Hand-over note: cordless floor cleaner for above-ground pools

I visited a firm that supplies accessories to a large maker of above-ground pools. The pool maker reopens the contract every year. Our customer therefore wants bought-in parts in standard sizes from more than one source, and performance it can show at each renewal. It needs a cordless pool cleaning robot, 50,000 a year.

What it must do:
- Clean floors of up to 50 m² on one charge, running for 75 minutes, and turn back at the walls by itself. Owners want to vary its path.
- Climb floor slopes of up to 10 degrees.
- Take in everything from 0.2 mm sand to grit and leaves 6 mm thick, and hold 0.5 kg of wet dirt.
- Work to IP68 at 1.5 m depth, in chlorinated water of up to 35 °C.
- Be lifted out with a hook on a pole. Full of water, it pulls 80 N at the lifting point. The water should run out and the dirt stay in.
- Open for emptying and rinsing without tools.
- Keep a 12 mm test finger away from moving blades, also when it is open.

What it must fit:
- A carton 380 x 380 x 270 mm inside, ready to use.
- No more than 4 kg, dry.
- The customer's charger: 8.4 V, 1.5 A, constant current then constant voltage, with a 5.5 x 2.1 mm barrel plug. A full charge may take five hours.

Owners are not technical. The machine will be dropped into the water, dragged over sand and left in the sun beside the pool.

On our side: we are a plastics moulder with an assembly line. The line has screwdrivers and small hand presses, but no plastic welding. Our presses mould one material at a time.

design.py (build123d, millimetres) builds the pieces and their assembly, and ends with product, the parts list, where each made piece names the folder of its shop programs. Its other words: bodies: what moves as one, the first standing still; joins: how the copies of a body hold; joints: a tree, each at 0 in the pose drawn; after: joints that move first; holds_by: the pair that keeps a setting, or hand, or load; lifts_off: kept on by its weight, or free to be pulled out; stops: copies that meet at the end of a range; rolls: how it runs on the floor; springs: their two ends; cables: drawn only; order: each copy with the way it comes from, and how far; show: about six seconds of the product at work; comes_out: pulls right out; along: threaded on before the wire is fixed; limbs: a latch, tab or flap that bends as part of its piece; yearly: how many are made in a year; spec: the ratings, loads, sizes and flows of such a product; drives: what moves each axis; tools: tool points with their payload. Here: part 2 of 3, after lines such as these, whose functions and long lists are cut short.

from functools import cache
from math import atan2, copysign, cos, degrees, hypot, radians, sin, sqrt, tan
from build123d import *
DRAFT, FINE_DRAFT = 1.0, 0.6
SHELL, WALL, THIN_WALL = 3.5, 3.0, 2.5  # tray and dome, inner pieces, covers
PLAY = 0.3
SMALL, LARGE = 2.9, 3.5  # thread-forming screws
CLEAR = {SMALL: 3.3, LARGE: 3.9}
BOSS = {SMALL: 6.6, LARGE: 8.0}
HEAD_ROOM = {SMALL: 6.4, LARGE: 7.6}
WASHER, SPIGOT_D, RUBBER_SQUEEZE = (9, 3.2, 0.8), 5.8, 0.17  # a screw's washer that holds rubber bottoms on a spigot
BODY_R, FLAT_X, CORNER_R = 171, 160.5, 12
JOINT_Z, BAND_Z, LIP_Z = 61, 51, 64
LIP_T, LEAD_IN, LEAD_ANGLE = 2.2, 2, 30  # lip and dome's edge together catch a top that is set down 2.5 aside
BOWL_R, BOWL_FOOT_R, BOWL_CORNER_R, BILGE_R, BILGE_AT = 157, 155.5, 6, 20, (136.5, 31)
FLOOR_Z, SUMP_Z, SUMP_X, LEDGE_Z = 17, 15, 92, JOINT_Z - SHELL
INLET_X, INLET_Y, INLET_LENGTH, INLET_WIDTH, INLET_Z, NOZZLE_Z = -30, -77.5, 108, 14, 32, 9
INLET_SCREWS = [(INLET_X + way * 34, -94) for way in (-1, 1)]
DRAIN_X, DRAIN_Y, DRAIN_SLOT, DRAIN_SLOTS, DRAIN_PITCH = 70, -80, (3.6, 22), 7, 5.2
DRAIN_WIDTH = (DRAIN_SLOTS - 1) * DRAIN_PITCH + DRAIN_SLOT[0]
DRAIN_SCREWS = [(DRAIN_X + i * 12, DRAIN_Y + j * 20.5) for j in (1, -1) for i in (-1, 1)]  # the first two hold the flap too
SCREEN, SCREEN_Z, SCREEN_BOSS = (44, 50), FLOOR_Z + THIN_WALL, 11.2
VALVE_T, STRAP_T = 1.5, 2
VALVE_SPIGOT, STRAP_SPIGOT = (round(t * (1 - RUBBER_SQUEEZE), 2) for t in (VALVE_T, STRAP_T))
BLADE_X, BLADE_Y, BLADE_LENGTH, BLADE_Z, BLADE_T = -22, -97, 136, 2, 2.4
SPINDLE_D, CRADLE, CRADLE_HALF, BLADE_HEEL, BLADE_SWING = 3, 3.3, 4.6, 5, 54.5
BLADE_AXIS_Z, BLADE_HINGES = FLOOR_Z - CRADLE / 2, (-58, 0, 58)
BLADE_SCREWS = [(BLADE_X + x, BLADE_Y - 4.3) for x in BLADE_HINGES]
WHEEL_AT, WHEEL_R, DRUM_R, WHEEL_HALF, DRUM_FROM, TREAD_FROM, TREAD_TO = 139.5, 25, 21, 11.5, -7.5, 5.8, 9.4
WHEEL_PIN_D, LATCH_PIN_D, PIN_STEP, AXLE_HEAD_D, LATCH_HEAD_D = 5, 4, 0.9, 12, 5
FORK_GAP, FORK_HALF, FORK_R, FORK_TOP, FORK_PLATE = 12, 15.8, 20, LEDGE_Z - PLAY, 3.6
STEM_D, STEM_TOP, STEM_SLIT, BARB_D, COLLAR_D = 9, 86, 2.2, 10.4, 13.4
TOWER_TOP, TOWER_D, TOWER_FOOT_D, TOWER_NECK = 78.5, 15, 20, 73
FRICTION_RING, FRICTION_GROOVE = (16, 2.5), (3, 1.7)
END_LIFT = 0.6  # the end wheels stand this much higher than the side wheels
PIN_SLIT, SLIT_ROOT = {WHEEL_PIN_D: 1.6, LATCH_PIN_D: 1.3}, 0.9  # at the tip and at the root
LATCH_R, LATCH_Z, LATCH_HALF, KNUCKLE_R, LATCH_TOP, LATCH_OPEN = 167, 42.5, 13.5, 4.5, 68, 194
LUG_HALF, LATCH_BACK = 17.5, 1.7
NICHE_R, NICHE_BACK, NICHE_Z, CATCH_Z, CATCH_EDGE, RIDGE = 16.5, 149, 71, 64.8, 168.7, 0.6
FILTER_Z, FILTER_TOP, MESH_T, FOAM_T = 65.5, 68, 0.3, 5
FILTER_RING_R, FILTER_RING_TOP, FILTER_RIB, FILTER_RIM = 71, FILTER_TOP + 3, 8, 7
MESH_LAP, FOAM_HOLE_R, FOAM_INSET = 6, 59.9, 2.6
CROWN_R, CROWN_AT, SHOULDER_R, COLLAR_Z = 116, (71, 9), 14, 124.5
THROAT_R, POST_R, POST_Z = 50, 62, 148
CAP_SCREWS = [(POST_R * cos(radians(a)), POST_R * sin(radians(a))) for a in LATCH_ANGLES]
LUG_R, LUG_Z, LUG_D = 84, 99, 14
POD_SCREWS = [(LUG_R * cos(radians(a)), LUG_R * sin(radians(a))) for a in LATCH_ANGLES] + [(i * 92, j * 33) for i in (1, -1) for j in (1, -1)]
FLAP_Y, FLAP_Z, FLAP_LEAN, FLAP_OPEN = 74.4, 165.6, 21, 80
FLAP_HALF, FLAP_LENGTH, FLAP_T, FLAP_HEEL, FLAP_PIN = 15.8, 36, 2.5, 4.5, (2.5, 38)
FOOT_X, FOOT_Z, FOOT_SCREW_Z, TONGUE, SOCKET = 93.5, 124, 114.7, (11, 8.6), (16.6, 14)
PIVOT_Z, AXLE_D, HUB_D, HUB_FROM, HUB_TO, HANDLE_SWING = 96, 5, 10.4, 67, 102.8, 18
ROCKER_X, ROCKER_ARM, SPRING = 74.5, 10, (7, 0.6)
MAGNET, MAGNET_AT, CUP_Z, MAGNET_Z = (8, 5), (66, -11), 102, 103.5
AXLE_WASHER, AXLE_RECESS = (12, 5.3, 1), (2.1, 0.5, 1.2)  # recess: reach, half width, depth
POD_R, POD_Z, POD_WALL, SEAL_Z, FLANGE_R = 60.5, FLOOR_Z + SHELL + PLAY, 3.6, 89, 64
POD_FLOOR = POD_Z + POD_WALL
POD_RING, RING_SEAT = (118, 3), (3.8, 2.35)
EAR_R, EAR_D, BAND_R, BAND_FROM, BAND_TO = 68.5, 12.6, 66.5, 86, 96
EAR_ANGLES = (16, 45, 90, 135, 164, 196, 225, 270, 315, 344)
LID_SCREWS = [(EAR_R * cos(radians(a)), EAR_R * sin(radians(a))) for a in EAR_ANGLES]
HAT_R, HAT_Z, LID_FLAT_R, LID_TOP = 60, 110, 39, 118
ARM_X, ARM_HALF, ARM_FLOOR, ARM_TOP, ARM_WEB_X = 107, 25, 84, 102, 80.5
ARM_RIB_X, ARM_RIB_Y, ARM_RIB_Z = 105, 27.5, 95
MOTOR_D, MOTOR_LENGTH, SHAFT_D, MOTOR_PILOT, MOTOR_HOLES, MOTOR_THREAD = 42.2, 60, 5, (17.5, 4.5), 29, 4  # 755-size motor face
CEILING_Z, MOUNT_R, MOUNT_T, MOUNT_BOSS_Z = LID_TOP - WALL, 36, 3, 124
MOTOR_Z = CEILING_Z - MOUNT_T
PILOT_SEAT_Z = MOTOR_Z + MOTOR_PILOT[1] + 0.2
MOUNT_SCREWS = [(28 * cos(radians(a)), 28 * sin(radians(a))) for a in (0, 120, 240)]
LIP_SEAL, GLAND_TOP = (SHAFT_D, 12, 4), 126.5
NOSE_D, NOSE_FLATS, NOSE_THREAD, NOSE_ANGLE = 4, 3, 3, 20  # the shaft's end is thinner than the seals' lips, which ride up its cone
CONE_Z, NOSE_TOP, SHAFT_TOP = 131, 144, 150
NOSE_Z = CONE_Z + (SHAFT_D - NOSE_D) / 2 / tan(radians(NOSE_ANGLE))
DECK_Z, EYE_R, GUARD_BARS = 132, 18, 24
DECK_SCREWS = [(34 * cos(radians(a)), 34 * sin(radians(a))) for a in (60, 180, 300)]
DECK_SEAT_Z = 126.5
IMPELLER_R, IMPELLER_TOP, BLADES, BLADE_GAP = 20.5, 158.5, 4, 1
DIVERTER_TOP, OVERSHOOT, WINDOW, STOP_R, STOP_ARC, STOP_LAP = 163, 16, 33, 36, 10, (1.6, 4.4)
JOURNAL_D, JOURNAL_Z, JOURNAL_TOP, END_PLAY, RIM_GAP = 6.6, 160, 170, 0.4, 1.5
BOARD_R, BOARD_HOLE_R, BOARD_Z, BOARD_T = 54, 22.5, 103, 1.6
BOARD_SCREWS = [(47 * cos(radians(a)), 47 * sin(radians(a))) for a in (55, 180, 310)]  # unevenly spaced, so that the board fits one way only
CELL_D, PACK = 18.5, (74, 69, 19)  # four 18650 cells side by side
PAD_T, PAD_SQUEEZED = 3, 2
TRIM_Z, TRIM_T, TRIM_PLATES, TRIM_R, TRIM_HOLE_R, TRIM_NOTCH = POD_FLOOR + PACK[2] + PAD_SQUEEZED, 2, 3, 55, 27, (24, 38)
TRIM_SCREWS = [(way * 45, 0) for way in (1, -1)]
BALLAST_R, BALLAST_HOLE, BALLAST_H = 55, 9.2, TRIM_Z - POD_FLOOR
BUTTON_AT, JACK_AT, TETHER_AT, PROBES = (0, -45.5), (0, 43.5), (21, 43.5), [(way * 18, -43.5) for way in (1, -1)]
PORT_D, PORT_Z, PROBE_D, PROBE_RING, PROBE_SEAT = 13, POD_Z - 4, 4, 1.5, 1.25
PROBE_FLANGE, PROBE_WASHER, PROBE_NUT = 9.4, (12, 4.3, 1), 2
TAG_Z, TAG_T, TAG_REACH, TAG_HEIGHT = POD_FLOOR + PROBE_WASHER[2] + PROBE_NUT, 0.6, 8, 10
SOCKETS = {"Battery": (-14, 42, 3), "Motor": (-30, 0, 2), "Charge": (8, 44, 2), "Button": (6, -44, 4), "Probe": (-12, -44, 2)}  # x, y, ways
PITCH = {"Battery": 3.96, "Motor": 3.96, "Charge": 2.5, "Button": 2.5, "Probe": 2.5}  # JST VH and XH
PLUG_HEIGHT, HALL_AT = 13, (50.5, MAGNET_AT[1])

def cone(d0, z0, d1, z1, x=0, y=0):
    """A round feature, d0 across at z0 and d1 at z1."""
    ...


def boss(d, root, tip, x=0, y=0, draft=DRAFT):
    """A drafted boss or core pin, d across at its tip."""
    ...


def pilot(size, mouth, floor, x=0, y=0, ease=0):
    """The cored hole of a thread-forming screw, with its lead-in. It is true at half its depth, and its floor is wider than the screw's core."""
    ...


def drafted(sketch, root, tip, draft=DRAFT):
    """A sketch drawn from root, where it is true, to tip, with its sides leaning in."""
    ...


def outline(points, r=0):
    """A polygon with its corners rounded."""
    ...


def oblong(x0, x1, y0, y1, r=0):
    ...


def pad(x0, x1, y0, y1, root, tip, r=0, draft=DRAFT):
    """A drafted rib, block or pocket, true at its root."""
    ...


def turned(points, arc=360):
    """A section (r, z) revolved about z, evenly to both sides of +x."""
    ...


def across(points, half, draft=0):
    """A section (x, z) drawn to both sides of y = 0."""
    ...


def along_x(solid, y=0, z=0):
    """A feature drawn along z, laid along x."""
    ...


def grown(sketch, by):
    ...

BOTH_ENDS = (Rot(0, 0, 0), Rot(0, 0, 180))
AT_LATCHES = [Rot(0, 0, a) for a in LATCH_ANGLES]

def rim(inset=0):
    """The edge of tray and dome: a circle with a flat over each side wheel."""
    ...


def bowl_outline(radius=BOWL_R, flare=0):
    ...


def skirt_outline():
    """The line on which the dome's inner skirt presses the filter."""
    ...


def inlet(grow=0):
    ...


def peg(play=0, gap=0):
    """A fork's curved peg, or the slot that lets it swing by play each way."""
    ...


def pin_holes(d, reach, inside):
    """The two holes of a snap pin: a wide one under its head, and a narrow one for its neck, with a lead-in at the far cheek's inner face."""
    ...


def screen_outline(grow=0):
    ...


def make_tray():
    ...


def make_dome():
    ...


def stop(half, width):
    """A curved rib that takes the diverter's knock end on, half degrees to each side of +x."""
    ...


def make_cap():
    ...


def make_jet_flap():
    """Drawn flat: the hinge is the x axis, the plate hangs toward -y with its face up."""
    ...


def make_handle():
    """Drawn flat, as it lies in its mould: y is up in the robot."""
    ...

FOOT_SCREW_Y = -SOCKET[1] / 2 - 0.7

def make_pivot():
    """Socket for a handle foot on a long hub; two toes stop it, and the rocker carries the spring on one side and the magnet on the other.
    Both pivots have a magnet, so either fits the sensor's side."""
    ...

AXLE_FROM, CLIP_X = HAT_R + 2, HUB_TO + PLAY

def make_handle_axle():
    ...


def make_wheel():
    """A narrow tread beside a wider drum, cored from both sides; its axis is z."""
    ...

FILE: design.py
@cache
def make_fork():
    """Its two pegs stand in long slots at the ends, and fill their slots at the sides, where it doesn't turn."""
    under = FORK_TOP - FORK_PLATE
    with BuildPart() as part:
        add(boss(2 * FORK_R, under, FORK_TOP) & pad(-FORK_HALF - 1.2, FORK_HALF + 1.2, -FORK_R - 1, FORK_R + 1, under, FORK_TOP))
        with Locations(*BOTH_ENDS):
            cheek = outline([(-12.3, under), (-10, WHEEL_R - 10), (10, WHEEL_R - 10), (12.3, under)]).face()
            cheek = cheek.fillet_2d(6, cheek.vertices().group_by(Axis.Y)[0])
            side = drafted(cheek, 0, FORK_R, 0).rotate(Axis.X, 90).rotate(Axis.Z, 90)
            add(side & pad(FORK_GAP - 0.3, FORK_HALF + 0.3, -15, 15, under, 0, draft=0.5))
            add(along_x(pad(-under + 3, -WHEEL_R - 9, -7.5, 7.5, FORK_HALF + 0.5, FORK_HALF - 2, 2, 3)), mode=Mode.SUBTRACT)
        add(along_x(pin_holes(WHEEL_PIN_D, FORK_R, FORK_GAP), 0, WHEEL_R), mode=Mode.SUBTRACT)
        # split stem with a barbed head; each barb has the stem's own radius, so that it passes the tower's bore before the prongs' tips meet
        r, barb = STEM_D / 2, TOWER_TOP + 0.05
        add(turned([(0, FORK_TOP), (COLLAR_D / 2, FORK_TOP), (COLLAR_D / 2 - 0.1, JOINT_Z), (r, JOINT_Z + 2), (r, barb), (BARB_D / 2 + 0.1, barb + 0.12), (BARB_D / 2 + 0.1, barb + 1.5), (r - 0.3, STEM_TOP - 2), (2.4, STEM_TOP), (0, STEM_TOP)]))
        with Locations(*BOTH_ENDS):
            add(along_x(pad(-STEM_TOP - 1, -JOINT_Z - 3, -STEM_SLIT / 2, STEM_SLIT / 2, 0, 7, 1, -DRAFT)), mode=Mode.SUBTRACT)
            add(pad(r - 0.6, 8, -6, 6, barb - 0.01, STEM_TOP + 1, draft=0), mode=Mode.SUBTRACT)
        with BuildSketch(Plane.XY.offset(barb)):
            Circle(BARB_D)
            SlotOverall(BARB_D, STEM_D, rotation=90, mode=Mode.SUBTRACT)
        extrude(amount=STEM_TOP - barb, mode=Mode.SUBTRACT)
        add(cone(8.6, under, 6, JOINT_Z + 0.5), mode=Mode.SUBTRACT)
        with PolarLocations(0, 2, 90):
            add(drafted(peg(gap=0.06), FORK_TOP, JOINT_Z + 0.5, 0.5))
        ring_r, (groove, depth) = sum(FRICTION_RING) / 2, FRICTION_GROOVE
        add(turned([(ring_r - groove / 2 - 0.1, FORK_TOP), (ring_r - groove / 2, FORK_TOP - depth), (ring_r + groove / 2, FORK_TOP - depth), (ring_r + groove / 2 + 0.1, FORK_TOP)]), mode=Mode.SUBTRACT)
    return part.part


def snap_pin(d, grip, head_d, head_t):
    """A headed pin whose split neck snaps out beyond the far lug; its head bears on z = 0.
    Each barb has the neck's own radius, so it clears the hole when its prong has bent 0.4, and the tips 0.55."""
    r, neck, step, slit, root = d / 2, (d - PIN_STEP) / 2, 4.6 - grip, PIN_SLIT[d] / 2, SLIT_ROOT / 2
    with BuildPart() as pin:
        add(turned([(0, head_t), (head_d / 2 - 0.8, head_t - 0.1), (head_d / 2, head_t - 0.8), (head_d / 2, 0.1), (r, 0), (r, step + 0.4), (neck, step), (neck, -grip), (0, -grip)]))
        with BuildPart(mode=Mode.PRIVATE) as barbs:
            with BuildSketch(Plane.XY.offset(-grip)):
                SlotOverall(d, 2 * neck)
            extrude(amount=-2.4)
            add(turned([(0, -grip), (r + 0.1, -grip), (r + 0.1, -grip - 0.3), (neck - 0.2, -grip - 2.4), (0, -grip - 2.4)]), mode=Mode.INTERSECT)
        add(barbs.part)
        add(across([(-slit, -grip - 3), (slit, -grip - 3), (root, 9.7 - grip), (0.15, 10 - grip), (-0.15, 10 - grip), (-root, 9.7 - grip)], r + 1), mode=Mode.SUBTRACT)
    return pin.part


AXLE_SEAT, LATCH_SEAT = FORK_HALF + 0.15, LUG_HALF + 0.1


@cache
def make_axle_pin():
    return snap_pin(WHEEL_PIN_D, 2 * AXLE_SEAT, AXLE_HEAD_D, 2.6)


@cache
def make_latch_pin():
    return snap_pin(LATCH_PIN_D, 2 * LATCH_SEAT, LATCH_HEAD_D, 2.8)


@cache
def make_latch():
    """Drawn on its side: the pin is the z axis, x points out of the robot and y up. Its back bends to lift the hook over the dome's ridge, at about 20 N."""
    catch, top, back = CATCH_Z - LATCH_Z, LATCH_TOP - LATCH_Z, KNUCKLE_R - LATCH_BACK
    with BuildPart() as latch:
        with BuildSketch(mode=Mode.PRIVATE) as section:
            Circle(KNUCKLE_R - 0.05)
            add(outline([(back, 0), (KNUCKLE_R, 0), (KNUCKLE_R, top), (-3.3, top), (-3.8, top - 0.8), (-3.8, catch + 0.8), (-2.6, catch), (-1.6, catch), (0.2, catch + RIDGE + 0.15), (back, catch + RIDGE + 0.15)]))
            fillet(section.vertices().sort_by_distance((KNUCKLE_R, top, 0))[0], 3)
            Circle(LATCH_PIN_D / 2 + 0.1, mode=Mode.SUBTRACT)
        add([drafted(section.sketch, 0, way * LATCH_HALF, 0.5) for way in (1, -1)])
    return latch.part


# ---------------------------------------------------------------- filter, valves, blades

def mesh_outline():
    with BuildSketch() as sketch:
        add(grown(skirt_outline(), MESH_LAP - FILTER_RIM))
        Circle(FILTER_RING_R - 3, mode=Mode.SUBTRACT)
    return sketch.sketch


def filter_windows():
    with BuildSketch() as windows:
        add(grown(skirt_outline(), -FILTER_RIM))
        Circle(FILTER_RING_R, mode=Mode.SUBTRACT)
        with Locations(*AT_LATCHES):
            add([oblong(0, BODY_R, -FILTER_RIB / 2, FILTER_RIB / 2), outline([(NICHE_BACK - 10, -22), (BODY_R, -54), (BODY_R, 54), (NICHE_BACK - 10, 22)])], mode=Mode.SUBTRACT)
        fillet([v for v in windows.vertices() if abs(abs(abs(v.X) - abs(v.Y)) / sqrt(2) - FILTER_RIB / 2) < 0.01], 4)
    return windows.sketch


@cache
def make_filter_frame():
    """The underside of its mesh is z = 0."""
    foot, top, ring = JOINT_Z + 0.5 - FILTER_Z, FILTER_TOP - FILTER_Z, FILTER_RING_TOP - FILTER_Z
    with BuildPart() as frame:
        with BuildSketch(mode=Mode.PRIVATE) as plan:
            add(grown(bowl_outline(), 2.6))
            add(rim(SHELL + 2 * PLAY + LIP_T), mode=Mode.INTERSECT)
        add([drafted(plan.sketch, 0, z, 2) for z in (top, foot)])
        add(drafted(grown(bowl_outline(), 0.5), foot, 0, 2), mode=Mode.SUBTRACT)
        add(cone(2 * POD_R + 6.6, top, 2 * POD_R + 6, ring))
        add(cone(2 * POD_R + 0.6, 0, 2 * POD_R + 2, ring), mode=Mode.SUBTRACT)
        add(drafted(filter_windows(), 0, top, -5), mode=Mode.SUBTRACT)
        with Locations(*AT_LATCHES):
            add([pad(BOWL_R - 1.7, BODY_R, -NICHE_R - 4, NICHE_R + 4, 0, z, draft=-DRAFT) for z in (top + 1, foot - 0.5)], mode=Mode.SUBTRACT)
        add(drafted(mesh_outline(), 0, MESH_T, 0), mode=Mode.SUBTRACT)
    return frame.part


@cache
def make_filter_mesh():
    with BuildPart() as mesh:
        with BuildSketch():
            add(mesh_outline())
        extrude(amount=MESH_T)
    return mesh.part


def foam_outline():
    with BuildSketch() as sketch:
        add(grown(bowl_outline(), -FOAM_INSET))
        Circle(FOAM_HOLE_R, mode=Mode.SUBTRACT)
    return sketch.sketch


@cache
def make_filter_foam():
    """Open-cell layer under the mesh. It is 0.3 tight in the bowl and 0.2 on the pod, whose edge is a third as long, so it stays in the tray"""
    with BuildPart() as foam:
        with BuildSketch():
            add(foam_outline())
        extrude(amount=FOAM_T)
    return foam.part


def valve(leaf, screws, toward):
    """A rubber leaf with a tab at each screw; the tabs are its hinge."""
    with BuildPart() as flap:
        with BuildSketch():
            add(leaf)
            for x, y in screws:
                add(oblong(x - 5.5, x + 5.5, *sorted((y - toward * 5.5, y + toward * 13)), 4))
            with Locations(*screws):
                Circle(SPIGOT_D / 2 + 0.1, mode=Mode.SUBTRACT)
        extrude(amount=VALVE_T)
    return flap.part


@cache
def make_inlet_flap():
    """Lifts with the suction and keeps the dirt in when it stops"""
    return valve(inlet(2.4), INLET_SCREWS, 1)


@cache
def make_drain_flap():
    """Sucked shut at work; the water's weight opens it when the robot is lifted out"""
    half_x, half_y = DRAIN_WIDTH / 2 + 3, DRAIN_SLOT[1] / 2 + 2.5
    return valve(oblong(DRAIN_X - half_x, DRAIN_X + half_x, DRAIN_Y - half_y, DRAIN_Y + half_y, 3), DRAIN_SCREWS[:2], -1)


@cache
def make_drain_mesh():
    """The filter's 180 micron cloth over a drain, which keeps the catch in while the water leaves"""
    with BuildPart() as mesh:
        with BuildSketch():
            add(screen_outline())
            with Locations(*DRAIN_SCREWS):
                Circle(CLEAR[SMALL] / 2, mode=Mode.SUBTRACT)
        extrude(amount=MESH_T)
    return mesh.part


@cache
def make_drain_frame():
    """Clamps a drain's mesh all round; the four drain screws draw it down"""
    with BuildPart() as frame:
        add(drafted(screen_outline(), 0, THIN_WALL))
        add(pad(DRAIN_X - DRAIN_WIDTH / 2, DRAIN_X + DRAIN_WIDTH / 2, DRAIN_Y - DRAIN_SLOT[1] / 2, DRAIN_Y + DRAIN_SLOT[1] / 2, 0, THIN_WALL, 1, -10), mode=Mode.SUBTRACT)
        add([boss(BOSS[SMALL], THIN_WALL, SCREEN_BOSS, *at) for at in DRAIN_SCREWS])
        add([pilot(SMALL, 0, SCREEN_BOSS - 1.8, *at) for at in DRAIN_SCREWS], mode=Mode.SUBTRACT)
    return frame.part


@cache
def make_blade():
    """Scraper, drawn flat with y up. It hangs loose on its spindle: when it leads, the water folds it back against the nozzle, and the dirt passes 7.5 high;
    when it trails, its heel bears on the tray, and it holds the dirt under the inlet just ahead of it."""
    axis, notch = BLADE_AXIS_Z, CRADLE_HALF + 0.6
    with BuildPart() as blade:
        with BuildSketch(Plane.YZ):
            add(outline([(BLADE_Z, -0.4), (axis, -BLADE_T / 2), (axis, BLADE_T / 2), (BLADE_Z, 0.4)]))
            add(outline([(axis - 0.4, 0), (FLOOR_Z, 0), (FLOOR_Z, BLADE_HEEL), (axis, BLADE_HEEL)]))  # heel
        extrude(amount=BLADE_LENGTH / 2, both=True)
        add([pad(x - notch, x + notch, axis - 4.8, FLOOR_Z + 1, -BLADE_HEEL - 1, BLADE_HEEL + 1, 1, 0) for x in BLADE_HINGES], mode=Mode.SUBTRACT)
        add(along_x(cone(SPINDLE_D, -BLADE_LENGTH / 2, SPINDLE_D, BLADE_LENGTH / 2), axis))
    return blade.part


# ---------------------------------------------------------------- pod

@cache
def make_pod_housing():
    inner, ring_r, (groove, depth) = POD_R - POD_WALL, sum(POD_RING) / 2, RING_SEAT
    with BuildPart() as pod:
        with BuildSketch(Plane.XZ) as section:
            add(outline([(0, POD_Z), (POD_R - 1.2, POD_Z), (POD_R, SEAL_Z - 5), (FLANGE_R - 0.1, SEAL_Z - 5), (FLANGE_R, SEAL_Z), (ring_r + groove / 2 + 0.1, SEAL_Z), (ring_r + groove / 2, SEAL_Z - depth),
                         (ring_r - groove / 2, SEAL_Z - depth), (ring_r - groove / 2 - 0.1, SEAL_Z), (inner, SEAL_Z), (inner - 1.2, POD_FLOOR), (0, POD_FLOOR)]))
            fillet(section.vertices().sort_by_distance((POD_R, POD_Z, 0))[0], 2.5)
        revolve(axis=Axis.Z)
        # screw bosses; their webs hold the filter's ring against the suction
        with Locations(*[Rot(0, 0, a) for a in EAR_ANGLES]):
            add([boss(BOSS[LARGE], SEAL_Z, FILTER_RING_TOP + 1.5, EAR_R), pad(POD_R - 1, EAR_R - 2, -1.3, 1.3, SEAL_Z - 3, FILTER_RING_TOP + 0.2), pad(FLANGE_R - 1, EAR_R - 2, -2.5, 2.5, SEAL_Z, SEAL_Z - 3.5)])
        add([pilot(LARGE, SEAL_Z, SEAL_Z - 14.3, *at) for at in LID_SCREWS], mode=Mode.SUBTRACT)
        # posts that locate the ballast and take the trim plates' screws, and ribs at the battery's ends
        add([boss(BOSS[LARGE], POD_FLOOR, TRIM_Z - 0.2, *at) for at in TRIM_SCREWS])
        add([pilot(LARGE, TRIM_Z - 0.2, POD_FLOOR + 1, *at) for at in TRIM_SCREWS], mode=Mode.SUBTRACT)
        with Locations(*BOTH_ENDS):
            add([pad(way * 30 - 1, way * 30 + 1, PACK[1] / 2 + 0.1, PACK[1] / 2 + 5, POD_FLOOR, POD_FLOOR + 13) for way in (1, -1)])
        # charging port with its collar, button and water probes
        add([boss(PORT_D + 4, POD_Z, PORT_Z, *JACK_AT), boss(WASHER[0] - 0.6, POD_Z, PORT_Z, *TETHER_AT), boss(SPIGOT_D, PORT_Z, PORT_Z - STRAP_SPIGOT, *TETHER_AT), boss(BOSS[SMALL], POD_FLOOR, POD_FLOOR + 4, *TETHER_AT)])
        add([boss(PORT_D, PORT_Z, POD_Z, *JACK_AT), boss(8.2, POD_FLOOR, POD_Z, *JACK_AT), boss(12.2, POD_FLOOR, POD_Z, *BUTTON_AT), pilot(SMALL, PORT_Z - STRAP_SPIGOT, PORT_Z + 8.7, *TETHER_AT)], mode=Mode.SUBTRACT)
        add([f for at in PROBES for f in (boss(PROBE_D + 0.2, POD_FLOOR, POD_Z, *at), boss(PROBE_D + 2 * PROBE_RING + 0.4, POD_Z, POD_Z + PROBE_SEAT, *at))], mode=Mode.SUBTRACT)
    return pod.part


def arm_ribs(root, tip, draft=DRAFT):
    """A rib from each lug of an arm to the arm's end."""
    return [pad(*sorted((x + copysign(5, x), copysign(ARM_RIB_X, x))), *sorted((copysign(ARM_HALF - 1, y), copysign(ARM_RIB_Y, y))), root, tip, draft=draft) for x, y in POD_SCREWS[4:]]

@cache
def make_pod_lid():
    plate, ceiling = SEAL_Z + WALL, CEILING_Z
    with BuildPart() as lid:
        # arms for the handle pivots, with their lugs
        with Locations(*BOTH_ENDS):
            add([pad(HAT_R - 4, ARM_X + 0.1, -ARM_HALF - 0.2, ARM_HALF + 0.2, SEAL_Z, z, 3, FINE_DRAFT) for z in (ARM_TOP, ARM_FLOOR - SHELL)])
        add([boss(LUG_D - 0.4, SEAL_Z, LUG_Z, *at) for at in POD_SCREWS])
        add([pad(x - 6, x + 6, *sorted((y * 0.7, y)), SEAL_Z, LUG_Z) for x, y in POD_SCREWS[4:]])
        add([pad(x - 3.7, x + 3.7, *sorted((copysign(ARM_HALF + 0.4, y), y)), SEAL_Z, LUG_Z - WALL) for x, y in POD_SCREWS[4:]], mode=Mode.SUBTRACT)
        add(arm_ribs(ARM_RIB_Z, LUG_Z))
        with Locations(*AT_LATCHES):
            add(drafted(outline([(BAND_R - 3, -10), (LUG_R, -6), (LUG_R, 6), (BAND_R - 3, 10)]), SEAL_Z, BAND_TO))
        # flange with its band and screw ears, and the hat over board and motor
        add(turned([(0, SEAL_Z), (FLANGE_R, SEAL_Z), (FLANGE_R, BAND_FROM), (BAND_R - 0.1, BAND_FROM), (BAND_R, SEAL_Z), (BAND_R - 0.15, BAND_TO), (BAND_R - 2.3, BAND_TO), (BAND_R - 2.5, plate),
                    (HAT_R, plate), (HAT_R - 0.6, HAT_Z), (LID_FLAT_R, LID_TOP), (0, LID_TOP)]))
        add([drafted(Pos(*at) * Face(Wire.make_circle(EAR_D / 2)), SEAL_Z, z) for at in LID_SCREWS for z in (BAND_TO, BAND_FROM)])
        with Locations(*AT_LATCHES):
            add(drafted(outline([(BAND_R - 5, -7.9), (LUG_R - 7.5, -4.9), (LUG_R - 7.5, 4.9), (BAND_R - 5, 7.9)], 1), BAND_TO, plate), mode=Mode.SUBTRACT)  # well for the screw in a lug's root
        with BuildPart(mode=Mode.PRIVATE) as trough:
            add(pad(HAT_R - 8, ARM_X - THIN_WALL, THIN_WALL - ARM_HALF, ARM_HALF - THIN_WALL, ARM_TOP, ARM_FLOOR, 1))
            add([boss(2 * BAND_R + 0.4, ARM_FLOOR, plate), cone(2 * HAT_R, plate, 2 * HAT_R - 1.2, HAT_Z), *[boss(EAR_D, ARM_FLOOR, BAND_TO, *at) for at in LID_SCREWS]], mode=Mode.SUBTRACT)
            add(pad(ARM_WEB_X, ARM_WEB_X + THIN_WALL, -ARM_HALF, ARM_HALF, ARM_FLOOR, ARM_TOP, draft=FINE_DRAFT), mode=Mode.SUBTRACT)
            add([along_x(cone(HUB_D + 1, ARM_WEB_X - 1, HUB_D + 1, ARM_WEB_X + 4), 0, PIVOT_Z), pad(ARM_WEB_X - 1, ARM_WEB_X + 4, -HUB_D / 2 - 0.6, HUB_D / 2 + 0.6, ARM_TOP, PIVOT_Z, draft=2)])
        with Locations(*BOTH_ENDS):
            add(trough.part, mode=Mode.SUBTRACT)
            bearing = along_x(cone(AXLE_D + 5, HAT_R - 2, AXLE_D + 5, HUB_FROM), 0, PIVOT_Z).fuse(pad(HAT_R - 2, HUB_FROM, -5.1, 5.1, plate, PIVOT_Z))
            add(bearing & pad(HAT_R - 3, HUB_FROM - 0.2, -6, 6, plate, ARM_TOP))
            add(along_x(cone(AXLE_D + 0.1, AXLE_FROM - 0.6, AXLE_D + 0.1, ARM_X + 1), 0, PIVOT_Z), mode=Mode.SUBTRACT)
            add(boss(SPRING[0] - 2.6, ARM_FLOOR, ARM_FLOOR + 2, ROCKER_X, ROCKER_ARM, 10))  # spring seat
        inner = POD_R - POD_WALL
        add(turned([(0, ARM_FLOOR - 4), (FLANGE_R + 0.5, ARM_FLOOR - 4), (FLANGE_R + 0.25, SEAL_Z), (inner, SEAL_Z), (inner - 0.8, HAT_Z - 2.2), (LID_FLAT_R - 0.5, ceiling), (0, ceiling)]), mode=Mode.SUBTRACT)
        add([f for at in LID_SCREWS for f in (boss(BOSS[LARGE] + 1, BAND_FROM - 6, SEAL_Z, *at), boss(CLEAR[LARGE], plate, SEAL_Z, *at), boss(HEAD_ROOM[LARGE], ARM_TOP, plate, *at))], mode=Mode.SUBTRACT)
        with Locations(*[Rot(0, 0, a) for a in EAR_ANGLES]):
            add(pad(FLANGE_R - 1, EAR_R, -3, 3, BAND_FROM - 6, SEAL_Z), mode=Mode.SUBTRACT)  # notch for the web of the housing's boss
        add([f for at in POD_SCREWS for f in (boss(HEAD_ROOM[LARGE] + 0.6, ARM_FLOOR, LUG_Z - WALL, *at), boss(CLEAR[LARGE], LUG_Z - WALL, LUG_Z, *at))], mode=Mode.SUBTRACT)
        # gland for two lip seals with grease between them, over the seat that centres the motor by its pilot; bosses for deck and motor mount
        add([boss(LIP_SEAL[1] + 5, LID_TOP, GLAND_TOP), boss(MOTOR_PILOT[0] + 4, LID_TOP, LID_TOP + 1.5, draft=30), *[boss(BOSS[SMALL], LID_TOP, top, *at) for screws, top in ((DECK_SCREWS, DECK_SEAT_Z), (MOUNT_SCREWS, MOUNT_BOSS_Z)) for at in screws]])
        seat, shaft, seal = MOTOR_PILOT[0] / 2 + 0.1, SHAFT_D / 2 + 0.8, LIP_SEAL[1] / 2 - 0.1
        add(turned([(0, ceiling), (seat + 0.4, ceiling), (seat, ceiling + 0.4), (seat, PILOT_SEAT_Z), (shaft, PILOT_SEAT_Z), (shaft + 0.1, LID_TOP), (seal, LID_TOP), (seal, GLAND_TOP - 0.5), (seal + 0.6, GLAND_TOP), (0, GLAND_TOP)]), mode=Mode.SUBTRACT)
        # the board's bosses
        within = turned([(0, BOARD_Z), (HAT_R - 2, BOARD_Z), (HAT_R - 2, HAT_Z - 1), (LID_FLAT_R, LID_TOP - 1.5), (0, LID_TOP - 1.5)])
        add([boss(BOSS[SMALL], LID_TOP, BOARD_Z, *at) & within for at in BOARD_SCREWS])
        add([*[pilot(SMALL, DECK_SEAT_Z, LID_TOP, *at) for at in DECK_SCREWS], *[pilot(SMALL, ceiling, MOUNT_BOSS_Z - 1.8, *at) for at in MOUNT_SCREWS], *[pilot(SMALL, BOARD_Z, BOARD_Z + 9, *at) for at in BOARD_SCREWS]], mode=Mode.SUBTRACT)
    return lid.part


MOTOR_SCREWS, COUNTERSINK = [(way * MOTOR_HOLES / 2, 0) for way in (1, -1)], (4.5, 9.2)  # hole and rim, for ISO 10642 M4
MOUNT_HOLE = 3.4


@cache
def make_motor_mount():
    """An aluminium disc on the face of a 755-size motor. Bedded on thermal paste, it spreads the motor's heat over the lid, which the pump's flow washes"""
    with BuildPart() as mount:
        with BuildSketch():
            Circle(MOUNT_R)
            Circle(MOTOR_PILOT[0] / 2 + 0.05, mode=Mode.SUBTRACT)
            with Locations(*MOUNT_SCREWS):
                Circle(MOUNT_HOLE / 2, mode=Mode.SUBTRACT)
        extrude(amount=MOUNT_T)
        with Locations(*[(*at, MOUNT_T) for at in MOTOR_SCREWS]):
            CounterSinkHole(COUNTERSINK[0] / 2, COUNTERSINK[1] / 2, counter_sink_angle=90)
    return mount.part


@cache
def make_pump_deck():
    """Floor of the pump chamber with the impeller's eye; its bars guard the intake"""
    r, under = THROAT_R - PLAY, COLLAR_Z - SHELL
    with BuildPart() as deck:
        add(turned([(EYE_R, DECK_Z), (r - 0.8, DECK_Z), (r - 0.2, DECK_Z - 0.8), (r, under), (r - THIN_WALL, under), (r - THIN_WALL - 0.2, DECK_Z - WALL), (EYE_R + 1.5, DECK_Z - WALL), (EYE_R + 0.1, DECK_Z - 1.5)]))
        with PolarLocations(0, GUARD_BARS):
            add(pad(r - THIN_WALL + 0.1, r - 0.1, -1.3, 1.3, under, LID_TOP - 2.5))
        add([boss(HEAD_ROOM[SMALL] + 4, DECK_Z - 1, DECK_SEAT_Z, *at) for at in DECK_SCREWS])
        add([f for at in DECK_SCREWS for f in (boss(HEAD_ROOM[SMALL], DECK_Z, DECK_SEAT_Z + THIN_WALL, *at), boss(CLEAR[SMALL], DECK_Z, DECK_SEAT_Z, *at))], mode=Mode.SUBTRACT)
    return deck.part


@cache
def make_impeller():
    """Straight blades under a back plate pump alike both ways. The hub seats on the shaft's cone and is driven by its two flats"""
    plate, foot, well = IMPELLER_TOP - THIN_WALL, GLAND_TOP + 1.5, 10
    with BuildPart() as impeller:
        add([boss(2 * IMPELLER_R, IMPELLER_TOP, plate), boss(well + 4, plate, NOSE_TOP - 1), cone(well + 4, NOSE_TOP - 1, 8.6, NOSE_TOP - 4), boss(8.8, NOSE_TOP - 3, foot)])
        with PolarLocations(0, BLADES):
            add(pad(5, IMPELLER_R - 0.1, -1.15, 1.15, plate, DECK_Z + BLADE_GAP, draft=FINE_DRAFT) & across([(4, plate), (4, NOSE_TOP + 3), (EYE_R - 4, DECK_Z), (IMPELLER_R + 1, DECK_Z), (IMPELLER_R + 1, plate)], 2))
        shaft, nose = SHAFT_D / 2 + 0.03, NOSE_D / 2 + 0.03
        add(turned([(0, foot), (shaft + 0.6, foot), (shaft, foot + 0.8), (shaft, CONE_Z), (nose, NOSE_Z), (nose, NOSE_Z + 1.3), (0, NOSE_Z + 1.3)]), mode=Mode.SUBTRACT)
        add(cone(2 * nose, NOSE_Z, 2 * nose, NOSE_TOP) & pad(-NOSE_FLATS / 2 - 0.13, NOSE_FLATS / 2 + 0.13, -3, 3, NOSE_Z, NOSE_TOP, draft=0.5), mode=Mode.SUBTRACT)
        add(boss(well, IMPELLER_TOP, NOSE_TOP), mode=Mode.SUBTRACT)
    return impeller.part


@cache
def make_diverter():
    """A cup round the impeller. It hangs on the cap's spindle, on a screw's washer, clear of the deck.
    The swirl pushes on its vane and turns it to a stop, where the vane leads the water out through one duct"""
    r, foot, plate, top = THROAT_R - 0.8, DECK_Z + RIM_GAP, DIVERTER_TOP - THIN_WALL, JOURNAL_TOP - END_PLAY
    with BuildPart() as diverter:
        add(turned([(0, DIVERTER_TOP), (r - 0.8, DIVERTER_TOP), (r, plate), (r - 0.3, foot), (r - 2.4, foot), (r - 2.7, plate), (0, plate)]))
        reach = 2 * r * tan(radians(WINDOW))
        add(drafted(outline([(5, 0), (2 * r, -reach), (2 * r, reach)]), foot - 1, plate), mode=Mode.SUBTRACT)
        heel = IMPELLER_R + 2  # the vane's corner is cut back, as a lead-in for the impeller
        add(pad(heel, r - 0.2, -1.3, 1.3, plate, foot, draft=FINE_DRAFT) & across([(heel - 1, plate), (heel - 1, foot + 6), (heel + 3, foot), (r, foot), (r, plate)], 2))
        add([boss(JOURNAL_D + 4.4, DIVERTER_TOP, top), boss(WASHER[0] + 0.6, plate, JOURNAL_Z), drafted(stop(STOP_ARC, 3), DIVERTER_TOP, DIVERTER_TOP + STOP_LAP[1], FINE_DRAFT)])
        add([boss(JOURNAL_D + 0.2, top, JOURNAL_Z, draft=0.5), cone(JOURNAL_D + 1.2, top, JOURNAL_D + 0.2, top - 0.6)], mode=Mode.SUBTRACT)
    return diverter.part


def trim_outline():
    with BuildSketch() as sketch:
        Circle(TRIM_R)
        with Locations(*BOTH_ENDS):
            add(oblong(-TRIM_NOTCH[0], TRIM_NOTCH[0], TRIM_NOTCH[1], 2 * TRIM_R, 3), mode=Mode.SUBTRACT)
        fillet([v for v in sketch.vertices() if abs(abs(v.X) - TRIM_NOTCH[0]) < 0.01 and abs(hypot(v.X, v.Y) - TRIM_R) < 0.01], 2)
    return sketch.sketch


TRIM_HOLE = 4


@cache
def make_trim_plate():
    """Holds the battery down, and makes the sealed pod sink"""
    with BuildPart() as plate:
        with BuildSketch():
            add(trim_outline())
            Circle(TRIM_HOLE_R, mode=Mode.SUBTRACT)
            with Locations(*TRIM_SCREWS):
                Circle(TRIM_HOLE / 2, mode=Mode.SUBTRACT)
        extrude(amount=TRIM_T)
    return plate.part


def ballast_outline():
    with BuildSketch() as sketch:
        Circle(BALLAST_R)
        add(oblong(PACK[0] / 2 + PLAY, 2 * BALLAST_R, -BALLAST_R, BALLAST_R), mode=Mode.INTERSECT)
        fillet(sketch.vertices().group_by(Axis.X)[0], 2)
    return sketch.sketch


@cache
def make_ballast():
    """Sintered iron on the pod's floor, each side of the battery: it keeps the wheels down under the jet"""
    with BuildPart() as weight:
        with BuildSketch():
            add(ballast_outline())
            with Locations(TRIM_SCREWS[0]):
                Circle(BALLAST_HOLE / 2, mode=Mode.SUBTRACT)
        extrude(amount=BALLAST_H)
    return weight.part


@cache
def make_battery_pad():
    """Squeezed between the battery and the trim plates; it screens the cells from the motor's heat and terminals"""
    with BuildPart() as foam:
        with BuildSketch():
            RectangleRounded(PACK[0] - 4, PACK[1] - 2, 5)
        extrude(amount=PAD_T)
    return foam.part


@cache
def make_port_plug():
    """Its sleeve is squeezed between the charging socket's rim and the collar; it hangs on a strap"""
    reach = TETHER_AT[0] - JACK_AT[0]
    with BuildPart() as plug:
        with BuildSketch():
            Circle(PORT_D / 2 + 2)
            add([oblong(0, reach, -3.5, 3.5), oblong(-PORT_D - 2, 0, -3.5, 3.5, 3)])
            with Locations((reach, 0)):
                Circle(WASHER[0] / 2 + 0.7)
                Circle(SPIGOT_D / 2 + 0.1, mode=Mode.SUBTRACT)
        extrude(amount=-STRAP_T)
        add(turned([(4.9, 0), (PORT_D / 2 + 0.25, 0), (PORT_D / 2 + 0.25, 3.1), (PORT_D / 2 - 0.3, 3.8), (5.2, 3.8), (4.9, 3.3)]))
    return plug.part


BOARD_HOLE = 3.2


def on_board(x, y):
    """The board hangs with its parts downward."""
    return x, -y


def socket_pins(name):
    x, y, ways = SOCKETS[name]
    steps = [(k - (ways - 1) / 2) * PITCH[name] for k in range(ways)]
    return [(x, y + s) if name == "Motor" else (x + s, y) for s in steps]


@cache
def make_board():
    """A ring round the motor"""
    with BuildPart() as board:
        with BuildSketch():
            Circle(BOARD_R)
            Circle(BOARD_HOLE_R, mode=Mode.SUBTRACT)
            with Locations(*[on_board(*at) for at in BOARD_SCREWS]):
                Circle(BOARD_HOLE / 2, mode=Mode.SUBTRACT)
            for name in SOCKETS:
                with Locations(*[on_board(*at) for at in socket_pins(name)]):
                    Circle(0.85 if PITCH[name] > 3 else 0.5, mode=Mode.SUBTRACT)
        extrude(amount=BOARD_T)
    return board.part


# ---------------------------------------------------------------- bought parts

def pan_head(d, length, head_d, head_t, tip):
    with BuildPart() as screw:
        add(turned([(0, -length), (tip[0] / 2, -length), (d / 2, tip[1] - length), (d / 2, 0), (head_d / 2, 0), (head_d / 2, 0.55 * head_t), (0.32 * head_d, head_t), (0, head_t)]))
        with Locations(Rot(0, 0, 0), Rot(0, 0, 90)):
            add(across([(-0.25 * head_d, head_t), (-0.3, 0.3 * head_t), (0.3, 0.3 * head_t), (0.25 * head_d, head_t)], 0.3), mode=Mode.SUBTRACT)
    return screw.part


@cache
def make_tapping_screw(d, length):
    return pan_head(d, length, 1.89 * d, 0.83 * d, (0.2 * d, 0.8 * d))


@cache
def make_probe():
    """A button head with a flange, ISO 7380-2"""
    with BuildPart() as screw:
        add(turned([(0, -16), (1.55, -16), (PROBE_D / 2, -15.5), (PROBE_D / 2, 0), (PROBE_FLANGE / 2, 0), (PROBE_FLANGE / 2, 0.5), (3.6, 0.8), (2.9, 1.7), (2, 2.2), (0, 2.2)]))
        with BuildSketch(Plane.XY.offset(2.2)):
            RegularPolygon(1.25, 6, major_radius=False)
        extrude(amount=-1.3, mode=Mode.SUBTRACT)
    return screw.part


@cache
def make_countersunk_screw():
    with BuildPart() as screw:
        add(turned([(0, -8), (1.6, -8), (2, -7.6), (2, -2.48), (4.48, 0), (0, 0)]))
        with BuildSketch():
            RegularPolygon(1.25, 6, major_radius=False)
        extrude(amount=-1.5, mode=Mode.SUBTRACT)
    return screw.part


@cache
def make_nut(d, flats, height):
    with BuildPart() as nut:
        with BuildSketch():
            RegularPolygon(flats / 2, 6, major_radius=False)
            Circle(d / 2, mode=Mode.SUBTRACT)
        extrude(amount=height)
    return nut.part


@cache
def make_o_ring(bore, cord):
    with BuildPart() as ring:
        Torus((bore + cord) / 2, cord / 2)
    return ring.part


@cache
def make_tube(outer, bore, length):
    with BuildPart() as tube:
        with BuildSketch():
            Circle(outer / 2)
            if bore:
                Circle(bore / 2, mode=Mode.SUBTRACT)
        extrude(amount=length)
    return tube.part


@cache
def make_clip():
    with BuildPart() as clip:
        with BuildSketch():
            Circle(4.5)
            Circle(2, mode=Mode.SUBTRACT)
            add(outline([(0, -1.7), (0, 1.7), (-1.2, 1.7), (-5, 1.2), (-5, -1.2), (-1.2, -1.7)]), mode=Mode.SUBTRACT)
        extrude(amount=0.7)
    return clip.part


@cache
def make_ring_terminal():
    with BuildPart() as terminal:
        with BuildSketch():
            Circle(PROBE_D)
            add(oblong(0, TAG_REACH, -1.5, 1.5))
            Circle(PROBE_D / 2 + 0.15, mode=Mode.SUBTRACT)
        extrude(amount=TAG_T)
        add(cone(3.2, 0, 3.2, TAG_HEIGHT, TAG_REACH))
    return terminal.part


@cache
def make_lip_seal():
    bore, outer, height = LIP_SEAL
    with BuildPart() as seal:
        add(turned([(bore / 2 + 0.6, 0), (outer / 2, 0), (outer / 2, height), (outer / 2 - 1, height), (outer / 2 - 1, 1.2), (bore / 2 + 1.4, 1.2), (bore / 2 + 1.4, height - 0.6), (bore / 2 + 0.4, height - 0.6), (bore / 2 - 0.1, height - 1.6), (bore / 2 + 0.6, height - 2.6)]))
    return seal.part


TERMINAL_X, TERMINAL_Z = 15, MOTOR_Z - MOTOR_LENGTH - 3


@cache
def make_motor():
    """Its face is z = 0."""
    with BuildPart() as motor:
        add([cone(MOTOR_D, 0, MOTOR_D, -MOTOR_LENGTH), cone(MOTOR_PILOT[0], 0, *MOTOR_PILOT), cone(15, -MOTOR_LENGTH, 15, -MOTOR_LENGTH - 3.5)])
        with Locations(*BOTH_ENDS):
            add(pad(-1.5, 1.5, TERMINAL_X - 0.25, TERMINAL_X + 0.25, -MOTOR_LENGTH, -MOTOR_LENGTH - 4.5, draft=0))
            add(cone(MOTOR_THREAD, 0, MOTOR_THREAD, -6, MOTOR_HOLES / 2), mode=Mode.SUBTRACT)
        add(cone(SHAFT_D + 0.05, 5, SHAFT_D + 0.05, -MOTOR_LENGTH - 4), mode=Mode.SUBTRACT)
    return motor.part


@cache
def make_motor_shaft():
    """Hardened and ground, as the motor's maker supplies it for pumps: the seals run straight on it."""
    foot, shaft, nose, thread = MOTOR_Z - MOTOR_LENGTH - 4, SHAFT_D / 2, NOSE_D / 2, NOSE_THREAD / 2
    with BuildPart() as rotor:
        add(turned([(0, foot), (shaft, foot), (shaft, CONE_Z), (nose, NOSE_Z), (nose, NOSE_TOP - 0.2), (nose - 0.2, NOSE_TOP), (thread, NOSE_TOP), (thread, SHAFT_TOP - 0.4), (thread - 0.4, SHAFT_TOP), (0, SHAFT_TOP)]))
        with Locations(*BOTH_ENDS):
            add(pad(NOSE_FLATS / 2 + 0.01, SHAFT_D, -SHAFT_D, SHAFT_D, NOSE_TOP, NOSE_Z + 1, draft=0), mode=Mode.SUBTRACT)
    return rotor.part


@cache
def make_battery():
    with BuildPart() as pack:
        with BuildSketch(Plane.XZ):
            with Locations((0, PACK[2] / 2)):
                RectangleRounded(PACK[0], PACK[2], CELL_D / 2)
        extrude(amount=PACK[1] / 2, both=True)
    return pack.part


@cache
def make_button():
    """The panel's outer face is z = 0."""
    with BuildPart() as button:
        add(turned([(4, -2.2), (7, -2), (7.5, -1), (7.5, 0), (6, 0), (6, 10), (5, 10), (5, 17), (0, 17), (0, 2), (4, 2)]))
        with GridLocations(4, 4, 2, 2):
            add(pad(-0.9, 0.9, -0.25, 0.25, 17, 21, draft=0))
    return button.part


@cache
def make_jack():
    with BuildPart() as jack:
        add(turned([(2.85, 2), (5, 2), (5, 0), (4, 0), (4, -8), (3.25, -8), (3.25, -13), (0, -13), (0, 1), (1, 1), (1, -7), (2.85, -7)]))
    return jack.part


@cache
def make_connector(name):
    """A keyed header; the board's face is z = 0."""
    width, depth = SOCKETS[name][2] * PITCH[name] + 2, 8.5 if PITCH[name] > 3 else 5.8
    with BuildPart() as connector:
        Box(width, depth, PLUG_HEIGHT, align=(Align.CENTER, Align.CENTER, Align.MIN))
        add(pad(-1.5, 1.5, depth / 2, depth / 2 + 1.2, 3, PLUG_HEIGHT - 1, draft=0))
    return connector.part


# ---------------------------------------------------------------- places

def up(at, z):
    """A screw driven upward, with its head under z."""
    return Location((*at, z), (180, 0, 0))


def down(at, z):
    return Location((*at, z))


FORKS = [end * at for at in (Pos(0, -WHEEL_AT, END_LIFT), Pos(WHEEL_AT, 0, 0)) for end in BOTH_ENDS]  # front, rear, right, left
FLAPS = [end * Pos(0, -FLAP_Y, FLAP_Z) * Rot(90 - FLAP_LEAN, 0, 0) for end in BOTH_ENDS]
LATCHES = [at * Pos(LATCH_R, 0, LATCH_Z) * Rot(90, 0, 0) for at in AT_LATCHES]
TAGS = [Pos(x, y, TAG_Z) * Rot(0, 0, 180 * (x > 0)) for x, y in PROBES]
TO_X = Rot(0, 90, 0)
ON_WASHER = Pos(0, 0, WASHER[2])
BOARD_FACE = BOARD_Z - BOARD_T
SPRING_LENGTH = PIVOT_Z - ARM_FLOOR


def socket_place(name):
    return up(SOCKETS[name][:2], BOARD_FACE) * Rot(0, 0, 90 * (name == "Motor"))


if __name__ == "__main__":
    assembly = Compound(children=[
        Location() * make_tray(),  # Tray-1
        *[at * make_fork() for at in FORKS],  # Fork
        *[at * Pos(0, 0, WHEEL_R) * TO_X * make_wheel() for at in FORKS],  # Wheel
        *[at * Pos(AXLE_SEAT, 0, WHEEL_R) * TO_X * make_axle_pin() for at in FORKS],  # Axle pin
        *[at * Pos(0, 0, LEDGE_Z - (FRICTION_GROOVE[1] + PLAY) / 2) * make_o_ring(*FRICTION_RING) for at in FORKS[:2]],  # Friction ring
        *[at * make_latch() for at in LATCHES],  # Latch
        *[at * Pos(0, 0, LATCH_SEAT) * make_latch_pin() for at in LATCHES],  # Latch pin
        *[end * Pos(0, 0, INLET_Z) * make_inlet_flap() for end in BOTH_ENDS],  # Inlet flap
        *[end * Pos(0, 0, FLOOR_Z - VALVE_T) * make_drain_flap() for end in BOTH_ENDS],  # Drain flap
        *[end * Pos(0, 0, SCREEN_Z) * make_drain_mesh() for end in BOTH_ENDS],  # Drain mesh
        *[end * Pos(0, 0, SCREEN_Z + MESH_T) * make_drain_frame() for end in BOTH_ENDS],  # Drain frame
        *[end * down(at, INLET_Z + VALVE_SPIGOT) * make_tube(*WASHER) for end in BOTH_ENDS for at in INLET_SCREWS],  # Inlet washer
        *[end * down(at, INLET_Z + VALVE_SPIGOT) * ON_WASHER * make_tapping_screw(SMALL, 9.5) for end in BOTH_ENDS for at in INLET_SCREWS],  # Inlet screw
        *[end * up(at, FLOOR_Z - VALVE_SPIGOT) * make_tube(*WASHER) for end in BOTH_ENDS for at in DRAIN_SCREWS],  # Drain washer
        *[end * up(at, FLOOR_Z - VALVE_SPIGOT) * ON_WASHER * make_tapping_screw(SMALL, 13) for end in BOTH_ENDS for at in DRAIN_SCREWS],  # Drain screw
        *[end * Pos(BLADE_X, BLADE_Y, 0) * Rot(90, 0, 0) * make_blade() for end in BOTH_ENDS],  # Scraper blade
        *[end * up(at, FLOOR_Z - CRADLE) * make_tube(*WASHER) for end in BOTH_ENDS for at in BLADE_SCREWS],  # Blade washer
        *[end * up(at, FLOOR_Z - CRADLE) * ON_WASHER * make_tapping_screw(SMALL, 9.5) for end in BOTH_ENDS for at in BLADE_SCREWS],  # Blade screw
        Pos(0, 0, FILTER_Z - FOAM_T) * make_filter_foam(),  # Filter foam-1
        Pos(0, 0, FILTER_Z) * make_filter_mesh(),  # Filter mesh-1
        Pos(0, 0, FILTER_Z) * make_filter_frame(),  # Filter frame-1
        Location() * make_dome(),  # Dome-1
        Location() * make_cap(),  # Jet cap-1
        *[up(at, POST_Z - WALL) * make_tapping_screw(LARGE, 16) for at in CAP_SCREWS],  # Cap screw
        *[at * make_jet_flap() for at in FLAPS],  # Jet flap
        *[at * Pos(-FLAP_PIN[1] / 2, 0, 0) * TO_X * make_tube(FLAP_PIN[0], 0, FLAP_PIN[1]) for at in FLAPS],  # Flap pin
        Rot(90, 0, 0) * make_handle(),  # Handle-1
        *[end * make_pivot() for end in BOTH_ENDS],  # Handle pivot
        *[end * Pos(FOOT_X, FOOT_SCREW_Y, FOOT_SCREW_Z) * Rot(90, 0, 0) * make_tapping_screw(SMALL, 13) for end in BOTH_ENDS],  # Handle screw
        *[end * Pos(AXLE_FROM, 0, PIVOT_Z) * TO_X * make_handle_axle() for end in BOTH_ENDS],  # Handle axle
        *[end * Pos(ARM_X + 0.1, 0, PIVOT_Z) * TO_X * make_tube(*AXLE_WASHER) for end in BOTH_ENDS],  # Axle washer
        *[end * Pos(CLIP_X + 0.02, 0, PIVOT_Z) * TO_X * Rot(0, 0, 180) * make_clip() for end in BOTH_ENDS],  # Axle clip
        *[end * Pos(ROCKER_X, ROCKER_ARM, ARM_FLOOR) * make_tube(SPRING[0], SPRING[0] - 2 * SPRING[1], SPRING_LENGTH) for end in BOTH_ENDS],  # Centring spring
        *[end * Pos(*MAGNET_AT, MAGNET_Z) * make_tube(MAGNET[0], 0, MAGNET[1]) for end in BOTH_ENDS],  # Magnet
        Location() * make_pod_housing(),  # Pod housing-1
        Location() * make_pod_lid(),  # Pod lid-1
        Pos(0, 0, SEAL_Z - RING_SEAT[1] / 2) * make_o_ring(*POD_RING),  # Pod seal-1
        *[down(at, SEAL_Z + WALL) * make_tapping_screw(LARGE, 16) for at in LID_SCREWS],  # Lid screw
        *[up(at, LUG_Z - WALL) * make_tapping_screw(LARGE, 16) for at in POD_SCREWS],  # Pod screw
        *[Pos(0, 0, LID_TOP + k * LIP_SEAL[2]) * make_lip_seal() for k in range(2)],  # Shaft seal
        Pos(0, 0, MOTOR_Z) * make_motor(),  # Pump motor-1
        Location() * make_motor_shaft(),  # Motor rotor-1
        Pos(0, 0, MOTOR_Z) * make_motor_mount(),  # Motor mount-1
        *[down(at, CEILING_Z - 0.12) * make_countersunk_screw() for at in MOTOR_SCREWS],  # Motor screw
        *[up(at, MOTOR_Z) * make_tapping_screw(SMALL, 9.5) for at in MOUNT_SCREWS],  # Mount screw
        Location() * make_impeller(),  # Impeller-1
        Pos(0, 0, NOSE_TOP) * make_tube(7, 3.2, 0.5),  # Impeller washer-1
        Pos(0, 0, NOSE_TOP + 0.5) * make_nut(NOSE_THREAD, 5.5, 4),  # Impeller nut-1
        Location() * make_pump_deck(),  # Pump deck-1
        *[down(at, DECK_SEAT_Z + THIN_WALL) * make_tapping_screw(SMALL, 9.5) for at in DECK_SCREWS],  # Deck screw
        Rot(0, 0, -90 - OVERSHOOT) * make_diverter(),  # Diverter-1
        up((0, 0), JOURNAL_Z) * make_tube(*WASHER),  # Diverter washer-1
        up((0, 0), JOURNAL_Z) * ON_WASHER * make_tapping_screw(SMALL, 9.5),  # Diverter screw-1
        up((0, 0), BOARD_Z) * make_board(),  # Control board-1
        *[up(at, BOARD_FACE) * make_tapping_screw(SMALL, 9.5) for at in BOARD_SCREWS],  # Board screw
        socket_place("Battery") * make_connector("Battery"),  # Battery connector-1
        socket_place("Motor") * make_connector("Motor"),  # Motor connector-1
        socket_place("Charge") * make_connector("Charge"),  # Charge connector-1
        socket_place("Button") * make_connector("Button"),  # Button connector-1
        socket_place("Probe") * make_connector("Probe"),  # Probe connector-1
        Pos(0, 0, POD_FLOOR) * make_battery(),  # Battery-1
        *[end * Pos(0, 0, POD_FLOOR) * make_ballast() for end in BOTH_ENDS],  # Ballast
        Pos(0, 0, TRIM_Z - (PAD_T + PAD_SQUEEZED) / 2) * make_battery_pad(),  # Battery pad-1
        *[Pos(0, 0, TRIM_Z + k * TRIM_T) * make_trim_plate() for k in range(TRIM_PLATES)],  # Trim plate
        *[down(at, TRIM_Z + TRIM_PLATES * TRIM_T) * make_tapping_screw(LARGE, 16) for at in TRIM_SCREWS],  # Trim screw
        Pos(*BUTTON_AT, POD_Z) * make_button(),  # Power button-1
        Pos(*BUTTON_AT, POD_Z - 2.4) * make_tube(7.8, 0, 3),  # Button plunger-1
        Pos(*BUTTON_AT, POD_FLOOR) * make_nut(12, 14, 2.5),  # Button nut-1
        up(JACK_AT, POD_Z) * make_jack(),  # Charging socket-1
        Pos(*JACK_AT, POD_FLOOR) * make_nut(8, 11, 2),  # Socket nut-1
        Pos(*JACK_AT, PORT_Z) * make_port_plug(),  # Port plug-1
        up(TETHER_AT, PORT_Z - STRAP_SPIGOT) * make_tube(*WASHER),  # Plug washer-1
        up(TETHER_AT, PORT_Z - STRAP_SPIGOT) * ON_WASHER * make_tapping_screw(SMALL, 9.5),  # Plug screw-1
        *[up(at, POD_Z) * make_probe() for at in PROBES],  # Water probe
        *[Pos(*at, POD_Z + PROBE_SEAT / 2) * make_o_ring(PROBE_D, PROBE_RING) for at in PROBES],  # Probe seal
        *[Pos(*at, POD_FLOOR) * make_tube(*PROBE_WASHER) for at in PROBES],  # Probe washer
        *[Pos(*at, TAG_Z - PROBE_NUT) * make_nut(PROBE_D, 7, PROBE_NUT) for at in PROBES],  # Seal nut
        *[at * make_ring_terminal() for at in TAGS],  # Probe terminal
        *[Pos(*at, TAG_Z + TAG_T) * make_nut(PROBE_D, 7, 5) for at in PROBES],  # Probe nut
    ])


# ---------------------------------------------------------------- product

def copies(name, count):
    return [f"{name}-{k + 1}" for k in range(count)]


def made(folder, material, finish, **more):
    return {"folder": folder, "material": material, "finish": finish, **more}


def screw(name, **more):
    return {"bought": name, "material": "stainless steel 316", "finish": "stainless steel", **more}


def tapped(d, pitch, start, end, male=False):
    return {"male": male, "d": d, "pitch": pitch, "from": list(start), "to": list(end)}


def spot(place, *point):
    return list((place * Pos(*point)).position)


def way(place, *direction):
    return list(Vector(spot(place, *direction)) - place.position)


def put(names, direction=None, travel=40, **more):
    step = {"put": [names] if isinstance(names, str) else names, **more}
    return {**step, "from": list(direction), "travel": travel} if direction else step


def lead(d, colour, *points):
    return {"d": d, "finish": colour + " rubber", "through": [["top", list(at), list(heading)] for at, heading in points]}


ABOVE, BELOW = (0, 0, 1), (0, 0, -1)

BLACK, WHITE, GREY, SMOKED = "#1c1c1e plastic", "white plastic", "#8e9092 plastic", "#242426 clear"
MOTOR = "brushed DC pump motor 755, 7.4 V 30 W, 2100 rpm, 0.09 N m, ball bearings, long ground stainless shaft 5 mm with flats and M3 end, suppressor capacitor"
BUTTON = "sealed push button switch 12 mm IP68 with LED ring and panel gasket"
WHEELS = ("front", "rear", "right", "left")
LATCH_NAMES = ("front right latch", "rear right latch", "rear left latch", "front left latch")
PLUG_Z, FOLD_R, FOLD_Z, FOLD_BEND = BOARD_FACE - PLUG_HEIGHT, 42, 68, 6.5
HOOK_ROOT, HOOK_FLEX = KNUCKLE_R + 1.5, 9
INLET_ROOT, INLET_LIFT, DRAIN_ROOT, DRAIN_DROP = INLET_SCREWS[0][1] + 5.5, 45, DRAIN_SCREWS[0][1] - 5.5, 30
SUCKING = {"front inlet": INLET_LIFT, "rear inlet": INLET_LIFT}
STILL = dict.fromkeys(SUCKING, 0)
OPEN_LATCHES = {name: 90 for name in LATCH_NAMES}


def from_plug(name, pin):
    return (*socket_pins(name)[pin], PLUG_Z), BELOW


def slack(name, pin, turn):
    """A lead leaves its plug and folds once round the motor: 60 mm spare, to reach the plug with the pod ajar."""
    x, y = socket_pins(name)[pin]
    start, r = degrees(atan2(y, x)), FOLD_R + 2.2 * pin
    at = lambda angle: Rot(0, 0, start + turn * angle)
    fold = ((13, FOLD_Z + FOLD_BEND, turn), (44, FOLD_Z + FOLD_BEND, turn), (44 + degrees(FOLD_BEND / r), FOLD_Z, 0), (44, FOLD_Z - FOLD_BEND, -turn), (13, FOLD_Z - FOLD_BEND, -turn))
    return from_plug(name, pin), *[(spot(at(angle), r, 0, z), way(at(angle), 0, along, 0) if along else BELOW) for angle, z, along in fold]


product = {
    "name": "Cordless pool cleaning robot",
    "yearly": 50000,
    "pieces": {
        "Tray": made("tray", "ABS", BLACK),
        "Fork": made("fork", "acetal (POM)", BLACK),
        "Wheel": made("wheel", "acetal (POM)", BLACK),
        "Axle pin": made("axle_pin", "PA6-GF30", BLACK),
        "Latch": made("latch", "acetal (POM)", WHITE),
        "Latch pin": made("latch_pin", "acetal (POM)", WHITE),
        "Inlet flap": made("inlet_flap", "silicone", "grey rubber"),
        "Drain flap": made("drain_flap", "silicone", "black rubber"),
        "Drain mesh": made("drain_mesh", "fabric", "#77797b fabric"),
        "Drain frame": made("drain_frame", "ABS", BLACK),
        "Scraper blade": made("blade", "TPE", "black rubber"),
        "Filter frame": made("filter_frame", "PP", GREY),
        "Filter mesh": made("filter_mesh", "fabric", "#77797b fabric"),
        "Filter foam": made("filter_foam", "foam", "grey foam"),
        "Dome": made("dome", "PC", SMOKED),
        "Jet cap": made("cap", "ABS", BLACK),
        "Jet flap": made("jet_flap", "acetal (POM)", WHITE),  # heavy enough to fall shut under water
        "Handle": made("handle", "PC", SMOKED),
        "Handle pivot": made("pivot", "PC", SMOKED),
        "Handle axle": made("handle_axle", "stainless steel 316", "stainless steel"),
        "Pod housing": made("pod_housing", "ABS", GREY),
        "Pod lid": made("pod_lid", "ABS", GREY),
        "Motor mount": made("motor_mount", "aluminium 5052-H32", "aluminium"),
        "Impeller": made("impeller", "PP-GF30", BLACK),
        "Pump deck": made("pump_deck", "ABS", GREY),
        "Diverter": made("diverter", "acetal (POM)", WHITE),
        "Trim plate": made("trim_plate", "galvanised steel DX51D", "zinc steel"),
        "Ballast": made("ballast", "sintered steel", "blackened steel"),
        "Battery pad": made("battery_pad", "foam", "black foam"),
        "Port plug": made("port_plug", "silicone", "black rubber"),
        "Centring spring": made("centring_spring", "stainless steel 304", "stainless steel"),
        "Control board": made("board", "FR4", "green plastic"),
        "Pump motor": {"bought": MOTOR, "material": "steel", "finish": "zinc steel", "grams": 290, "threads": [tapped(MOTOR_THREAD, 0.7, (*at, 0), (*at, -6)) for at in MOTOR_SCREWS]},
        "Motor rotor": {"bought": MOTOR, "material": "stainless steel 420", "finish": "stainless steel", "grams": 14, "threads": [tapped(NOSE_THREAD, 0.5, (0, 0, NOSE_TOP), (0, 0, SHAFT_TOP), True)]},
        "Battery": {"bought": "lithium-ion battery pack 2S2P 18650, 7.4 V 6.0 Ah, with protection board and thermistor", "finish": "blue plastic", "grams": 200},
        "Shaft seal": {"bought": "radial shaft lip seal 5x12x4, greased, ribbed rubber case, stainless garter spring", "material": "rubber NBR", "finish": "black rubber", "grams": 0.6},
        "Pod seal": {"bought": "ORING 118x3", "material": "silicone"},  # 50 Shore: 1 N a mm, or 50 N at most on each of the ten screws
        "Friction ring": {"bought": "ORING 16x2.5", "material": "rubber EPDM"},  # 50 Shore
        "Probe seal": {"bought": "ORING 4x1.5", "material": "rubber EPDM"},
        "Magnet": {"bought": "MAGNET 8x5"},  # epoxy coated, and potted in its pocket
        "Power button": {"bought": BUTTON, "material": "stainless steel 316", "finish": "stainless steel", "grams": 9, "threads": [tapped(12, 0.75, (0, 0, 0), (0, 0, 10), True)]},
